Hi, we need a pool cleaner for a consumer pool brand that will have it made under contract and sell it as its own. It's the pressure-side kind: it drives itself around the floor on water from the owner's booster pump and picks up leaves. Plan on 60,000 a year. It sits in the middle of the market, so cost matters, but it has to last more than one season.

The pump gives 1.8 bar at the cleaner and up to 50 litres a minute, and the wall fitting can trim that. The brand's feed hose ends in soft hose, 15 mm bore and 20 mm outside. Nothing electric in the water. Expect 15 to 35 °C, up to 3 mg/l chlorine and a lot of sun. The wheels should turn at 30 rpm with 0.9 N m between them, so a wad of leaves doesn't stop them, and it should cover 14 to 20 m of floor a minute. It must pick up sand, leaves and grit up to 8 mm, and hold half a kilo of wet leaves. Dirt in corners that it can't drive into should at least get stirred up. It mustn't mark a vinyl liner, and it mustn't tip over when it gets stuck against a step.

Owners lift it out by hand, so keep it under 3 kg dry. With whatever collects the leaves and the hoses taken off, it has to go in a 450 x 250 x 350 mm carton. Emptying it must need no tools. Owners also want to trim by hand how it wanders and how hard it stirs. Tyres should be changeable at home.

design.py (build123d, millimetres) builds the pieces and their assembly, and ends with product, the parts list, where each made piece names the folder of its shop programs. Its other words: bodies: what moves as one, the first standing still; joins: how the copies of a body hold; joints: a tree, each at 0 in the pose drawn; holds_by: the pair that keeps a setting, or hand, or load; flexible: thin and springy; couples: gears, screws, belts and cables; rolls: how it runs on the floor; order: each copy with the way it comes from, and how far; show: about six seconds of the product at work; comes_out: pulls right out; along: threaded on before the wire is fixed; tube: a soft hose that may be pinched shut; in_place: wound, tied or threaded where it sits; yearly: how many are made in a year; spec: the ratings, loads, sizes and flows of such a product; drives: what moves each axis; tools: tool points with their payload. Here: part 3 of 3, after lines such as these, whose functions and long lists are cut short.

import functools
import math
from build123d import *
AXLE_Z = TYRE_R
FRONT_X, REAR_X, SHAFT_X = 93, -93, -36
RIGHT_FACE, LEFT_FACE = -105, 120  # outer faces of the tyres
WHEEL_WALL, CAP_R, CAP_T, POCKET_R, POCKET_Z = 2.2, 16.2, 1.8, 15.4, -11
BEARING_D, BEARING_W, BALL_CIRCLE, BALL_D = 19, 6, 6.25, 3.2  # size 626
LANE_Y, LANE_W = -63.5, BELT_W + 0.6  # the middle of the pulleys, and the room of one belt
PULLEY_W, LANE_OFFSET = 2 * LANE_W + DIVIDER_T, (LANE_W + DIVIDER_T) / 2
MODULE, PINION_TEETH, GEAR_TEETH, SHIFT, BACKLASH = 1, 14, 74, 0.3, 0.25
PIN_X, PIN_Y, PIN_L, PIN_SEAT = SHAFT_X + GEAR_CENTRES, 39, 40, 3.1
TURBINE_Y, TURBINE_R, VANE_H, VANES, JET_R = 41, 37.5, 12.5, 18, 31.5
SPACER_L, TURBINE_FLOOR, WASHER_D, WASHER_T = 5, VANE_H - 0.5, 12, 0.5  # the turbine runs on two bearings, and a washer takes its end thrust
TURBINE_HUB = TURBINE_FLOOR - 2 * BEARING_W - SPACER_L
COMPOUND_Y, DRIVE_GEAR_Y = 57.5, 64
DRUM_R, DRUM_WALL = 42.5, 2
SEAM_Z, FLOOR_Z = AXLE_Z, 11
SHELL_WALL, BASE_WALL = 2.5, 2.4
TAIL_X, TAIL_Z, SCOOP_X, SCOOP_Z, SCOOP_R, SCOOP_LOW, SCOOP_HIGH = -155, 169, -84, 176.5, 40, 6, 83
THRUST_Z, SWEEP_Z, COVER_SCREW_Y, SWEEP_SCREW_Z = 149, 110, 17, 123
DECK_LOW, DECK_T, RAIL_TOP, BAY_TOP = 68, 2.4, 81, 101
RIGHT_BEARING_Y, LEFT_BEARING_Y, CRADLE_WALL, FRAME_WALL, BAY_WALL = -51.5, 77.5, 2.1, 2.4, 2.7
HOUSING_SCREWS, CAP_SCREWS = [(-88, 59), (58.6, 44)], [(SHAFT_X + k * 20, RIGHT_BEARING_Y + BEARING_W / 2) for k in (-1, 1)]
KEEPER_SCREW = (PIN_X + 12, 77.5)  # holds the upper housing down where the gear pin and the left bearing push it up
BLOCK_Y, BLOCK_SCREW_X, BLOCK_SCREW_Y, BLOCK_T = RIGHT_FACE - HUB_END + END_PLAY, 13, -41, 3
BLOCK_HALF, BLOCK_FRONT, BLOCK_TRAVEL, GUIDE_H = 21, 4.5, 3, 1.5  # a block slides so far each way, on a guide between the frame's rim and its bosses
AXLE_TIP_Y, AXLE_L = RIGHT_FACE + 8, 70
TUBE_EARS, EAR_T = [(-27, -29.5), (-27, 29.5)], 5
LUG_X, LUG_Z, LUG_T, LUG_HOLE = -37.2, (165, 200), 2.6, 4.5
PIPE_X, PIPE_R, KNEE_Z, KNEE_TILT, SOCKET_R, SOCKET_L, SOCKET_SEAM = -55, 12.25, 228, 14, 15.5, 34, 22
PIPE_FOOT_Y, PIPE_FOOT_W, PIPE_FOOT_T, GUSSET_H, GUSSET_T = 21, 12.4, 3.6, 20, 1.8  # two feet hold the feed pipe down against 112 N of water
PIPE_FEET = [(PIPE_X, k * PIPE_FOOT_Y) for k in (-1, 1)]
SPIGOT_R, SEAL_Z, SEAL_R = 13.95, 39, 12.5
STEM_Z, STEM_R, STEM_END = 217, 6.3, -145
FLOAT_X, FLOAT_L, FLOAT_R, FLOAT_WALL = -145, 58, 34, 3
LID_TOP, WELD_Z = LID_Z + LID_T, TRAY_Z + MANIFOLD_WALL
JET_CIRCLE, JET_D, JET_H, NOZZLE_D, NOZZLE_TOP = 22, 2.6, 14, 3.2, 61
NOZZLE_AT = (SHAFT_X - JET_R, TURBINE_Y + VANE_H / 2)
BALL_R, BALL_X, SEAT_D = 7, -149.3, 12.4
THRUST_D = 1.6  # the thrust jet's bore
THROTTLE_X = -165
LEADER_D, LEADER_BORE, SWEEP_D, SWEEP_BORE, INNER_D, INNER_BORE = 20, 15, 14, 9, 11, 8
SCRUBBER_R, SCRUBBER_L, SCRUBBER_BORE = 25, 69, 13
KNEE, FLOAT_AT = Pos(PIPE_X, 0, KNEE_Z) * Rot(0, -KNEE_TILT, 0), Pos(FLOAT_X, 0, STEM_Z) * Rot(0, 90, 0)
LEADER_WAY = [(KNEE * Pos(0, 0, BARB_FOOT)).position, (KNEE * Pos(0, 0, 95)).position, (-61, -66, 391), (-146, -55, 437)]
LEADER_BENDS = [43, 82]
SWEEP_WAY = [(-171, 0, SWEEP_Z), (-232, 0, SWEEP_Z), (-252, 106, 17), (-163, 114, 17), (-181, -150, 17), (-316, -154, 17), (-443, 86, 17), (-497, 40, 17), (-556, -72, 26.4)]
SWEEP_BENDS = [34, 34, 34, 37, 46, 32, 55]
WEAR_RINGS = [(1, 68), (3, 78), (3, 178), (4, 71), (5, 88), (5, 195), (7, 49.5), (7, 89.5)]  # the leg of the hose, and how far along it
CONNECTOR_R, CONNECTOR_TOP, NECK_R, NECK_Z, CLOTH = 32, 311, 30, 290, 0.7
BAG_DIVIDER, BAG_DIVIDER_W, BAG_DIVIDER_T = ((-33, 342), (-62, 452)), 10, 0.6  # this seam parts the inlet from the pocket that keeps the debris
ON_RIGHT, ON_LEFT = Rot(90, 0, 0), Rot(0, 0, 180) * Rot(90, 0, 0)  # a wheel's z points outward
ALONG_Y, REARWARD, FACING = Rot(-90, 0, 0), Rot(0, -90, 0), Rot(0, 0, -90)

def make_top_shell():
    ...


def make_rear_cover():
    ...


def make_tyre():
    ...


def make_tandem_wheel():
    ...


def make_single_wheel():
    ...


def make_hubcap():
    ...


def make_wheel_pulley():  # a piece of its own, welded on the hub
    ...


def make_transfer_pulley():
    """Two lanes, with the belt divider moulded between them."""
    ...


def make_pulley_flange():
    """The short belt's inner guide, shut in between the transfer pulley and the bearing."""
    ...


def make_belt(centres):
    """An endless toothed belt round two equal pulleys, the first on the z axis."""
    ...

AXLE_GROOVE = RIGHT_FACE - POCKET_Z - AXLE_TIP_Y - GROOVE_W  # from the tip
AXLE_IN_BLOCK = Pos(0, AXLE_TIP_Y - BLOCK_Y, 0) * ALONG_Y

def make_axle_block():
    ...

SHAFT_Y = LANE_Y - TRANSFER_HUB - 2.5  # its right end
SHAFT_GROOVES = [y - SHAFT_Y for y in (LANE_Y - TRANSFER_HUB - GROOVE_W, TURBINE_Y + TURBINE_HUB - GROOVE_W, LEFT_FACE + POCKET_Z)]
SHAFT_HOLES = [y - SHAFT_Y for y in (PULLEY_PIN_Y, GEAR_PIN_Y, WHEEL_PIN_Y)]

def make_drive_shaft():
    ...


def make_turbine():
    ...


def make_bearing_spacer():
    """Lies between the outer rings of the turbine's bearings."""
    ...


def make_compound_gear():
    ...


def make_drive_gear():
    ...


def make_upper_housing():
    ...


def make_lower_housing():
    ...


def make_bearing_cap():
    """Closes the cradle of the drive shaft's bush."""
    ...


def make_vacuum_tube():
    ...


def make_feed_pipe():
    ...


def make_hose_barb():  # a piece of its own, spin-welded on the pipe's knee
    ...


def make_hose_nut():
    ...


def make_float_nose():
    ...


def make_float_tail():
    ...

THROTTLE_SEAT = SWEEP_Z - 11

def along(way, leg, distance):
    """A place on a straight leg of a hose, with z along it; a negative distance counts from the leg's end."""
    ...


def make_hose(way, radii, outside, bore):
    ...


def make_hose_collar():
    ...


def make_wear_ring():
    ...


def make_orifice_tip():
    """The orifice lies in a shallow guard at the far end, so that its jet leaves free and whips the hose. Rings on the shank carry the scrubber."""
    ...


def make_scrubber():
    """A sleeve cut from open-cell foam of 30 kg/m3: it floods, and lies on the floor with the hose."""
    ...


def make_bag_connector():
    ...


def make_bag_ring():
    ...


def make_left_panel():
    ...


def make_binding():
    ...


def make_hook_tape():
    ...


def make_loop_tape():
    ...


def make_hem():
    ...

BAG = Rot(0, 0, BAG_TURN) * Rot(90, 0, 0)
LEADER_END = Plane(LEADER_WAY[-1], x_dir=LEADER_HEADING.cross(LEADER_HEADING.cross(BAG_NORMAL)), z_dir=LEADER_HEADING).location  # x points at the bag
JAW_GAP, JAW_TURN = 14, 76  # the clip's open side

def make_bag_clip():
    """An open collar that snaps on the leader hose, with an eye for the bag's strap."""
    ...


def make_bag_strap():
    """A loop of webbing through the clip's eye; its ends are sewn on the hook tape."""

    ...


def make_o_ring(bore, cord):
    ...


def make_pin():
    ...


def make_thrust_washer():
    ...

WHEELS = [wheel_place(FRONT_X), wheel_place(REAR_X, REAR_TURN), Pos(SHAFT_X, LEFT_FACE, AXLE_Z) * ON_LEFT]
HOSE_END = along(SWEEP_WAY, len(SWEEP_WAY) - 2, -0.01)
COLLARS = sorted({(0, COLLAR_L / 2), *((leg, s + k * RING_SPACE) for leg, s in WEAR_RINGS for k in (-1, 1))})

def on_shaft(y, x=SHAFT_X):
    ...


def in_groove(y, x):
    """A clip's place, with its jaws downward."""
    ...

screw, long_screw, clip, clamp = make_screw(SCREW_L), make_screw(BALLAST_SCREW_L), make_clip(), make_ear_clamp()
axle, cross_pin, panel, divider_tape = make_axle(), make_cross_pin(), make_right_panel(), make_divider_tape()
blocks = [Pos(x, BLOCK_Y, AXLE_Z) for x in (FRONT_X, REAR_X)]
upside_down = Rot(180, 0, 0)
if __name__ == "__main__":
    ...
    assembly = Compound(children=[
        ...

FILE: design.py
        on_shaft(SHAFT_Y) * make_drive_shaft(),  # Drive shaft-1
        *[Pos(SHAFT_X, SHAFT_Y + z, AXLE_Z) * cross_pin for z in SHAFT_HOLES],  # Cross pin
        on_shaft(TURBINE_Y) * make_turbine(),  # Turbine-1
        on_shaft(TURBINE_Y + TURBINE_HUB + BEARING_W) * make_bearing_spacer(),  # Bearing spacer-1
        on_shaft(DRIVE_GEAR_Y - WASHER_T) * make_thrust_washer(),  # Thrust washer-1
        on_shaft(PIN_Y, PIN_X) * make_pin(),  # Gear pin-1
        on_shaft(COMPOUND_Y, PIN_X) * Rot(0, 0, 180 / GEAR_TEETH) * make_compound_gear(),  # Compound gear-1
        on_shaft(DRIVE_GEAR_Y) * make_drive_gear(),  # Drive gear-1
        Location() * make_upper_housing(),  # Upper turbine housing-1
        Location() * make_lower_housing(),  # Lower turbine housing-1
        *[Pos(*p, BAY_TOP + DRUM_WALL) * screw for p in HOUSING_SCREWS],  # Screw
        *[Pos(*p, DECK_LOW - DRUM_WALL) * upside_down * screw for p in HOUSING_SCREWS],  # Screw
        Location() * make_bearing_cap(),  # Bearing cap-1
        *[Pos(*p, BAY_TOP + DECK_T) * screw for p in CAP_SCREWS],  # Screw
        Pos(SHAFT_X, LANE_Y, AXLE_Z) * ON_RIGHT * make_transfer_pulley(),  # Transfer pulley-1
        Pos(SHAFT_X, LANE_Y, AXLE_Z) * ON_RIGHT * make_pulley_flange(),  # Pulley flange-1
        *[in_groove(SHAFT_Y + z, SHAFT_X) * clip for z in SHAFT_GROOVES],  # E-clip
        *[place * make_axle_block() for place in blocks],  # Axle block
        *[place * AXLE_IN_BLOCK * axle for place in blocks],  # Axle
        *[Pos(x + k * BLOCK_SCREW_X, BLOCK_SCREW_Y, RAIL_TOP + BLOCK_T) * screw for x in (FRONT_X, REAR_X) for k in (-1, 1)],  # Screw
        Pos(SHAFT_X, LANE_Y - LANE_OFFSET, AXLE_Z) * ON_RIGHT * make_belt(FRONT_X - SHAFT_X),  # Long belt-1
        Pos(REAR_X, LANE_Y + LANE_OFFSET, AXLE_Z) * ON_RIGHT * make_belt(SHAFT_X - REAR_X),  # Short belt-1
        *[wheel * make_tandem_wheel() for wheel in WHEELS[:2]],  # Tandem wheel
        *[wheel * make_wheel_pulley() for wheel in WHEELS[:2]],  # Wheel pulley
        WHEELS[2] * make_single_wheel(),  # Single wheel-1
        *[wheel * make_tyre() for wheel in WHEELS],  # Tyre
        *[in_groove(AXLE_TIP_Y + AXLE_GROOVE, x) * clip for x in (FRONT_X, REAR_X)],  # E-clip
        *[wheel * make_hubcap() for wheel in WHEELS],  # Hubcap
        Location() * make_vacuum_tube(),  # Vacuum tube-1
        *[Pos(*p, RAIL_TOP + EAR_T) * screw for p in TUBE_EARS],  # Screw
        Location() * make_feed_pipe(),  # Feed pipe-1
        *[Pos(*p, RAIL_TOP + PIPE_FOOT_T) * screw for p in PIPE_FEET],  # Screw
        Pos(PIPE_X, 0, SEAL_Z) * make_o_ring(25, 2),  # Feed seal-1
        *[Pos(LUG_X, -LUG_T, z) * ON_RIGHT * screw for z in LUG_Z],  # Screw
        KNEE * make_hose_barb(),  # Hose barb-1
        Location() * make_top_shell(),  # Top shell-1
        Location() * make_rear_cover(),  # Rear cover-1
        *[Pos(TAIL_X - SHELL_WALL, k * COVER_SCREW_Y, THRUST_Z) * REARWARD * screw for k in (-1, 1)],  # Screw
        Pos(*KEEPER_SCREW, BAY_TOP + DRUM_WALL) * screw,  # Screw
        FLOAT_AT * make_float_nose(),  # Float nose-1
        Pos(FLOAT_X, 0, STEM_Z) * REARWARD * make_float_tail(),  # Float tail-1
        Location() * make_hose(LEADER_WAY, LEADER_BENDS, LEADER_D, LEADER_BORE),  # Leader hose-1
        along(LEADER_WAY, 0, 0) * make_hose_nut(),  # Hose nut-1
        LEADER_END * make_bag_clip(),  # Bag clip-1
        LEADER_END * make_bag_strap(),  # Bag strap-1
        Location() * make_hose(SWEEP_WAY, SWEEP_BENDS, SWEEP_D, SWEEP_BORE),  # Sweep hose-1
        *[along(SWEEP_WAY, leg, s) * make_hose_collar() for leg, s in COLLARS],  # Hose collar
        *[along(SWEEP_WAY, leg, s) * make_wear_ring() for leg, s in WEAR_RINGS],  # Wear ring
        HOSE_END * make_orifice_tip(),  # Orifice tip-1
        HOSE_END * Pos(0, 0, -19) * make_scrubber(),  # Scrubber-1
        Location() * make_bag_connector(),  # Bag connector-1
        Location() * make_bag_ring(),  # Bag ring-1
        BAG * panel,  # Right bag panel-1
        BAG * make_left_panel(),  # Left bag panel-1
        BAG * make_binding(),  # Bag binding-1
        BAG * make_hook_tape(),  # Hook tape-1
        BAG * make_loop_tape(),  # Loop tape-1
        *[BAG * Pos(0, 0, z) * divider_tape for z in (CLOTH, -CLOTH - BAG_DIVIDER_T)],  # Divider tape
        BAG * make_hem(),  # Bag hem-1
    ])
    assembly.location = FACING

WHITE, BLUE, BLACK = "#f2f2f4 plastic", "#0b3c84 plastic", "black plastic"


def made(name, material="ASA", finish=WHITE, **more):
    return {name: {"folder": name.lower().replace(" ", "_"), "material": material, "finish": finish, **more}}


def copies(name, numbers):
    return [f"{name}-{k}" for k in numbers]


def faced(*point):
    """A point or a way of the cleaner, as it stands."""
    return [round(v, 4) for v in (FACING * Pos(*point)).position]


def hinge(name, x, y):
    return {"name": name, "type": "hinge", "on": "frame", "moves": name, "at": faced(x, y, AXLE_Z), "axis": faced(*LEFT)}


def put(names, way=None, travel=30):
    return {"put": [names] if isinstance(names, str) else names, **({"from": faced(*way), "travel": travel} if way else {})}


def put_by(names, *moves):
    return {"put": names, "path": [faced(*move) for move in moves]}


def bearing(k):
    return [f"Bearing outer ring-{k}", f"Bearing inner ring-{k}"]


def wheel_group(k):
    """A tandem wheel with its pulley, tyre and two bearings, clipped on its axle."""
    steps = [put(f"Tandem wheel-{k}"), put(f"Wheel pulley-{k}", LEFT, 20), put(bearing(2 * k - 1), RIGHT, 20), put(bearing(2 * k), LEFT, 10), put(f"Tyre-{k}", RIGHT)]
    return {"group": f"wheel {k}", "steps": [*steps, put(f"@axle {k}", LEFT, 45), put_by([f"E-clip-{k + 3}"], (0, 0, 8), (0, -20, 0)), put(f"Hubcap-{k}", RIGHT, 20)]}


def into_belt(k, slack):
    """A wheel's block goes through its slack belt, onto its guide, and is drawn back to tension the belt."""
    return put_by([f"@wheel {k}"], (0, 0, 0.5), (slack * BLOCK_TRAVEL, 0, 0), (0, 0, GUIDE_H), (0, -55, 0))


def water(out, bore):
    return {"of": "pool water", "bar": SUPPLY_BAR, "in": faced(*along(LEADER_WAY, 2, -3).position), "out": faced(*out), "bore": bore}


UP, DOWN, LEFT, RIGHT, AHEAD, BEHIND = (0, 0, 1), (0, 0, -1), (0, 1, 0), (0, -1, 0), (1, 0, 0), (-1, 0, 0)
STAGE, SUPPLY_BAR, WHEEL_RPM, RATED_TORQUE = -GEAR_TEETH / PINION_TEETH, 1.8, 30, 0.9
KNEE_WAY, TAIL_WAY, JAW_WAY = Plane(KNEE).z_dir, Plane(HOSE_END).z_dir, Plane(LEADER_END * Rot(0, 0, JAW_TURN)).x_dir
SWEEP_BEADS = [name for _, name in sorted((place, f"{kind}-{k + 1}") for kind, places in (("Hose collar", COLLARS), ("Wear ring", WEAR_RINGS)) for k, place in enumerate(places))]

ACETAL, STAINLESS = "acetal (POM)", {"material": "stainless steel 316", "finish": "stainless steel"}
BEARING = {"bought": "ball bearing 626, 6 x 19 x 6, open, acetal races, glass balls", "material": ACETAL, "finish": WHITE}
HOSE = {"material": "TPE", "finish": WHITE}
TAPE = {"material": "fabric", "finish": "white fabric"}
BELT = {"material": "TPU", "finish": "#27408b plastic", "flexible": True}

product = {
    "name": "Pressure-side pool cleaner robot",
    "yearly": 60000,
    "pieces": {
        **made("Base"), **made("Frame"), **made("Top shell", "PC", BLUE), **made("Rear cover", "PC", BLUE), **made("Ballast", **STAINLESS),
        **made("Manifold tray"), **made("Manifold lid"), **made("Vacuum tube"), **made("Feed pipe"), **made("Hose barb"),
        **made("Thrust nozzle", ACETAL), **made("Thrust socket", ACETAL),
        **made("Sweep outlet", ACETAL, threads=[{"male": False, "d": 4, "pitch": 0.7, "from": [THROTTLE_X, 0, THROTTLE_SEAT], "to": [THROTTLE_X, 0, SWEEP_Z - 2]}]),
        **made("Turbine", ACETAL, BLACK), **made("Compound gear", ACETAL, BLACK), **made("Drive gear", ACETAL, BLACK),
        **made("Upper turbine housing"), **made("Lower turbine housing"), **made("Bearing cap"), **made("Bearing spacer", ACETAL), **made("Shaft bush", ACETAL),
        **made("Drive shaft", **STAINLESS), **made("Axle", **STAINLESS), **made("Axle block", "PBT-GF30", "#c8c8c8 plastic"),
        **made("Transfer pulley", ACETAL), **made("Pulley flange", ACETAL), **made("Wheel pulley"),
        **made("Tandem wheel"), **made("Single wheel"), **made("Tyre", "TPU"), **made("Hubcap"),
        **made("Float nose", "HDPE"), **made("Float tail", "HDPE"), **made("Hose nut", ACETAL),
        **made("Hose collar", "TPU"), **made("Wear ring", "TPU", "#4f4a8c plastic"), **made("Orifice tip", ACETAL), **made("Scrubber", "foam", "black foam"),
        **made("Bag clip", ACETAL), **made("Bag connector"), **made("Bag ring"), **made("Right bag panel", **TAPE), **made("Left bag panel", **TAPE),
        "Bag binding": {"bought": "polyester binding tape 20 mm, overlocked", **TAPE, "grams": 4},
        "Hook tape": {"bought": "hook tape 15 mm, polyester, sew-on", **TAPE, "grams": 2},
        "Loop tape": {"bought": "loop tape 15 mm, polyester, sew-on", **TAPE, "grams": 2},
        "Divider tape": {"bought": "polyester tape 10 mm", **TAPE, "grams": 0.3},
        "Bag hem": {"bought": "polyester binding tape 18 mm", **TAPE, "grams": 1},
        "Bag strap": {"bought": "polyester webbing 8 mm", **TAPE, "grams": 0.3},
        "Leader hose": {"bought": "soft PVC hose 15 x 20, by the metre", **HOSE, "tube": LEADER_D},
        "Sweep hose": {"bought": "soft PVC hose 9 x 14, by the metre", **HOSE, "tube": SWEEP_D},
        "Thrust tube": {"bought": "soft PVC tube 8 x 11, 164 long", **HOSE, "tube": INNER_D},
        "Sweep tube": {"bought": "soft PVC tube 8 x 11, 116 long", **HOSE, "tube": INNER_D},
        "Long belt": {"bought": "timing belt HTD 3M, 3 mm pitch, 6 wide, 390 long, 130 teeth", **BELT, "grams": 5},
        "Short belt": {"bought": "timing belt HTD 3M, 3 mm pitch, 6 wide, 246 long, 82 teeth", **BELT, "grams": 3.2},
        "Bearing inner ring": {**BEARING, "grams": 0.5},
        "Bearing outer ring": {**BEARING, "grams": 1.8},
        "Gear pin": {"bought": "ISO2338 6x40", **STAINLESS},
        "Cross pin": {"bought": "slotted spring pin ISO 8752 2.5 x 20, heavy duty, stainless", "material": "stainless spring steel 301", "finish": "stainless steel", "grams": 0.5, "flexible": True},
        "Thrust washer": {"bought": "shim ring 6 x 12 x 0.5, stainless, DIN 988", **STAINLESS},
        "E-clip": {"bought": "DIN6799 5", **STAINLESS},
        "Screw": {"bought": "TAPPING 3.5x13", **STAINLESS},
        "Ballast screw": {"bought": "TAPPING 3.5x38", **STAINLESS},
        "Sweep adjusting screw": {"bought": "knurled thumb screw M4 x 12, nylon", "material": "PA6", "finish": WHITE, "grams": 1, "threads": [{"male": True, "d": 4, "pitch": 0.7, "from": [0, 0, 0], "to": [0, 0, -12]}]},
        "Feed seal": {"bought": "ORING 25x2", "material": "rubber EPDM"},
        "Nozzle seal": {"bought": "ORING 10x2", "material": "rubber EPDM"},
        "Ear clamp": {"bought": "stepless ear clamp 9.8 to 12.3, band 7 x 0.6, stainless", **STAINLESS, "grams": 1.7, "flexible": True},
    },
    "bodies": {
        "frame": ["Base-1", "Frame-1"],
        "left wheel": ["Single wheel-1", "Tyre-3", "Hubcap-3", "Drive shaft-1", "Drive gear-1", "Transfer pulley-1", "Pulley flange-1", "Thrust washer-1", *copies("Cross pin", (1, 2, 3)), *copies("E-clip", (1, 2, 3)), *copies("Bearing inner ring", (5, 6, 7))],
        "front wheel": ["Tandem wheel-1", "Wheel pulley-1", "Tyre-1", "Hubcap-1", *copies("Bearing outer ring", (1, 2))],
        "rear wheel": ["Tandem wheel-2", "Wheel pulley-2", "Tyre-2", "Hubcap-2", *copies("Bearing outer ring", (3, 4))],
        "compound gear": ["Compound gear-1"],
        "turbine": ["Turbine-1", "Bearing spacer-1", *copies("Bearing outer ring", (6, 7))],
        "thrust nozzle": ["Thrust nozzle-1"],
        "sweep screw": ["Sweep adjusting screw-1"],
    },
    "joins": [
        ["Manifold lid-1", "Manifold tray-1", "weld"], ["Float tail-1", "Float nose-1", "weld"], ["Hose barb-1", "Feed pipe-1", "weld"],
        *([f"Wheel pulley-{k}", f"Tandem wheel-{k}", "weld"] for k in (1, 2)),
        *([f"Axle block-{k}", f"Axle-{k}", "overmould"] for k in (1, 2)),
        *([f"Bearing outer ring-{k}", seat, "press"] for k, seat in zip((1, 2, 3, 4, 6, 7), [*copies("Tandem wheel", (1, 1, 2, 2)), "Turbine-1", "Turbine-1"])),  # clips and hubs also shut each one in
        *([f"{name}-{k + 1}", wheel, "snap"] for k, wheel in enumerate(["Tandem wheel-1", "Tandem wheel-2", "Single wheel-1"]) for name in ("Tyre", "Hubcap")),
        *([pin, "Drive shaft-1", "press"] for pin in copies("Cross pin", (1, 2, 3))), ["Float nose-1", "Feed pipe-1", "snap"],
        ["Thrust tube-1", "Manifold lid-1", "press"], ["Thrust tube-1", "Thrust socket-1", "press"], ["Sweep tube-1", "Manifold lid-1", "press"], ["Sweep tube-1", "Sweep outlet-1", "press"],
        *([f"Ear clamp-{k + 1}", tube, "crimp"] for k, tube in enumerate(["Thrust tube-1", "Thrust tube-1", "Sweep tube-1", "Sweep tube-1"])),
        ["Leader hose-1", "Hose barb-1", "press"], ["Bag clip-1", "Leader hose-1", "snap"],
        ["Hose nut-1", "Leader hose-1", "press"],  # its thread bites into the soft hose
        ["Bag strap-1", "Hook tape-1", "sew"],
        ["Sweep hose-1", "Sweep outlet-1", "press"], ["Orifice tip-1", "Sweep hose-1", "press"], ["Scrubber-1", "Orifice tip-1", "press"],
        *([collar, "Sweep hose-1", "press"] for collar in copies("Hose collar", range(1, len(COLLARS) + 1))),
        ["Top shell-1", "Vacuum tube-1", "snap"], ["Bag connector-1", "Vacuum tube-1", "snap"],
        ["Left bag panel-1", "Right bag panel-1", "sew"],  # along the binding, the hem and the divider; the rear edge stays open
        *([tape, "Right bag panel-1", "sew"] for tape in ("Bag binding-1", "Bag hem-1", "Hook tape-1", "Divider tape-1")), *([tape, "Left bag panel-1", "sew"] for tape in ("Loop tape-1", "Divider tape-2")),
        *([ring, f"{side} bag panel-1", "weld"] for ring in ("Bag ring-1", "Bag connector-1") for side in ("Right", "Left")),
    ],
    "joints": [
        hinge("left wheel", SHAFT_X, LEFT_BEARING_Y), hinge("front wheel", FRONT_X, RIGHT_FACE - POCKET_Z), hinge("rear wheel", REAR_X, RIGHT_FACE - POCKET_Z),
        hinge("compound gear", PIN_X, COMPOUND_Y), hinge("turbine", SHAFT_X, TURBINE_Y),
        {"name": "thrust nozzle", "type": "ball", "on": "frame", "moves": "thrust nozzle", "at": faced(BALL_X, 0, THRUST_Z), "axis": faced(*BEHIND), "range": [-18, 18], "holds_by": ["Nozzle seal-1", "Thrust nozzle-1"]},
        {"name": "sweep screw", "type": "screw", "on": "frame", "moves": "sweep screw", "at": faced(THROTTLE_X, 0, THROTTLE_SEAT), "axis": faced(*UP), "pitch": 0.7, "range": [-5400, 1080], "comes_out": True},  # screwed home, it halves the sweep hose's flow
    ],
    "couples": [
        {"follows": "compound gear", "drive": "left wheel", "ratio": STAGE, "between": ["Compound gear-1", "Drive gear-1"]},
        {"follows": "turbine", "drive": "compound gear", "ratio": STAGE, "between": ["Turbine-1", "Compound gear-1"]},
        {"follows": "front wheel", "drive": "left wheel", "between": ["Wheel pulley-1", "Transfer pulley-1"], "belt": "Long belt-1"},
        {"follows": "rear wheel", "drive": "left wheel", "between": ["Wheel pulley-2", "Transfer pulley-1"], "belt": "Short belt-1"},
    ],
    "rolls": {"along": faced(*AHEAD), "wheels": [["front wheel", "Tyre-1"], ["rear wheel", "Tyre-2"], ["left wheel", "Tyre-3"]], "driven_by": "left wheel"},

    # Supply: water at 1.8 bar from a booster pump; there are no electrics. The leader hose feeds the manifold, which feeds three suction jets,
    # the turbine's nozzle, the thrust nozzle and, past its adjusting screw, the sweep hose. Switching off the pump stops it.
    # The 3.2 mm jet pushes the buckets with 2.6 N, which gives 1.9 N m at the stalled drive shaft through 27.9 : 1, and about half of that at 30 rpm.
    # The feed hose, its back-up valve and the wall fitting, whose restrictor sets the speed, lie beyond the leader hose and are left out
    "drives": [{"joint": "left wheel", "by": ["Upper turbine housing-1", "Turbine-1"], "rated": RATED_TORQUE, "peak": 1.9, "speed": 6 * WHEEL_RPM}],
    "tools": [{"on": "Bag connector-1", "at": [0, 0, CONNECTOR_TOP], "payload_kg": 0.5}],  # wet leaves in the bag
    "order": [
        put("Base-1"), put("Ballast-1", UP, 80), put("Ballast screw-1", UP, 80),
        {"group": "manifold", "steps": [put("Manifold tray-1"), put("Manifold lid-1", UP)]}, put("@manifold", UP, 90), put(copies("Screw", (1, 2, 3)), UP, 80),
        put("Sweep outlet-1", AHEAD, 60),
        {"group": "thrust jet", "steps": [put("Thrust socket-1"), put("Nozzle seal-1", BEHIND, 15), put("Thrust nozzle-1", BEHIND, 15)]}, put("@thrust jet", AHEAD, 45),
        put("Screw-4", BEHIND), put("Sweep adjusting screw-1", DOWN, 15),
        *({"group": f"axle {k}", "steps": [put(f"Axle-{k}"), put(f"Axle block-{k}", LEFT)]} for k in (1, 2)),
        wheel_group(1), wheel_group(2),
        {"group": "turbine", "steps": [put("Turbine-1"), put(bearing(6), RIGHT, 20), put("Bearing spacer-1", RIGHT, 15), put(bearing(7), RIGHT, 10)]},
        {"group": "transfer pulley", "steps": [put("Transfer pulley-1"), put("Short belt-1", LEFT, 15)]},
        {"group": "shaft", "steps": [
            put("Drive shaft-1"), put("E-clip-2", UP), put("@turbine", LEFT, 80), put("Thrust washer-1", LEFT, 55), put("Cross pin-2", UP), put("Drive gear-1", LEFT, 55), put(bearing(5), LEFT, 40), put("Cross pin-3", UP),
            put("Shaft bush-1", RIGHT), put("Pulley flange-1", RIGHT), put("Cross pin-1", UP), put("@transfer pulley", RIGHT, 20), put_by(["E-clip-1"], (0, 0, 8), (0, -10, 0)),
        ]},
        {"group": "compound gear", "steps": [put("Compound gear-1"), put("Gear pin-1", RIGHT, 40)]},
        {"group": "gear train", "steps": [put("@shaft"), put("@compound gear", AHEAD, 15)]},
        {"group": "drive", "steps": [
            put("Frame-1"), put("@gear train", UP, 80), put(["Upper turbine housing-1", "Bearing cap-1"], UP), put(copies("Screw", (9, 10, 13, 14, 27)), UP),
            put("Lower turbine housing-1", DOWN), put(copies("Screw", (11, 12)), DOWN),
            put("Long belt-1", RIGHT, 15), into_belt(1, -1), put(copies("Screw", (15, 16)), UP), into_belt(2, 1), put(copies("Screw", (17, 18)), UP),
        ]},
        put("@drive", UP, 170), put(copies("Screw", range(5, 9)), DOWN, 75),
        {"put": ["Thrust tube-1", "Sweep tube-1"], "in_place": "threaded"}, {"put": copies("Ear clamp", range(1, 5)), "in_place": "threaded"},  # the lower ends are clamped on before the frame goes over the tubes
        put("Vacuum tube-1", UP, 140), put(copies("Screw", (19, 20)), UP),
        {"group": "feed pipe", "steps": [put("Feed pipe-1"), put("Hose barb-1", KNEE_WAY, 15), put("Feed seal-1", DOWN, 12)]},
        put_by(["@feed pipe"], (0, 0, 52), (-3, 0, 0), (0, 0, 205)), put(copies("Screw", (21, 22)), UP), put(copies("Screw", (23, 24)), RIGHT),
        {"group": "wheel 3", "steps": [put("Single wheel-1"), put("Tyre-3", LEFT)]}, put("@wheel 3", LEFT), put_by(["E-clip-3"], (0, 0, 8), (0, 20, 0)), put("Hubcap-3", LEFT, 20),
        put("Top shell-1", UP, 220), put("Rear cover-1", BEHIND, 100), put(copies("Screw", (25, 26)), BEHIND),
        {"group": "float", "steps": [put("Float nose-1"), put("Float tail-1", BEHIND, 10)]}, put("@float", BEHIND, 65),
        put("Sweep hose-1", BEHIND, 25), *({"put": [bead], "along": "Sweep hose-1"} for bead in SWEEP_BEADS), put("Orifice tip-1", TAIL_WAY, 20), put("Scrubber-1", TAIL_WAY, 60),
        put("Leader hose-1", KNEE_WAY, 23), {"put": ["Hose nut-1"], "along": "Leader hose-1"}, put("Bag clip-1", -JAW_WAY, 25),  # the nut is screwed down once the hose is home on its barb
        {"group": "bag", "steps": [
            put("Bag ring-1"), put("Right bag panel-1", RIGHT, 40), put("Left bag panel-1", LEFT, 40), put(["Hook tape-1", "Divider tape-1"], RIGHT, 40), put(["Loop tape-1", "Divider tape-2"], LEFT, 40),
            *({"put": [tape], "in_place": "tied"} for tape in ("Bag binding-1", "Bag hem-1")), put("Bag connector-1", DOWN, 25),  # binding and hem are folded over the seams and sewn
        ]},
        put("@bag", UP, 45), {"put": ["Bag strap-1"], "in_place": "threaded"},  # strap and clip are sewn on with the bag, and the clip snaps on last
    ],
    "show": [
        {"move": {"thrust nozzle.tilt": 15, "sweep screw": 720}, "seconds": 1.5},
        {"move": {"left wheel": 360}, "seconds": 2, "steady": True},
        {"move": {"left wheel": 720}, "seconds": 2, "steady": True},
        {"move": {"thrust nozzle.tilt": 0, "thrust nozzle.lean": 15}, "seconds": 1},
    ],
    "spec": {
        "grams": 2500,
        "loads": [{"in": "Manifold lid-1", "bar": SUPPLY_BAR}, {"in": "Feed pipe-1", "bar": SUPPLY_BAR}, {"joint": "left wheel", "newton_metres": RATED_TORQUE}],
        "flows": [
            water((-JET_CIRCLE, 0, LID_TOP + 12), JET_D - 0.2), water((*NOZZLE_AT, NOZZLE_TOP - 2), NOZZLE_D - 0.2), water((BALL_X - 20, 0, THRUST_Z), THRUST_D - 0.2), water((HOSE_END * Pos(0, 0, SCRUBBER_L - 22)).position, 1.5),
            {"of": "pool water", "in": [0, 0, FLOOR_Z + 2], "out": [0, 0, NECK_Z], "bore": 25},
        ],
    },
}
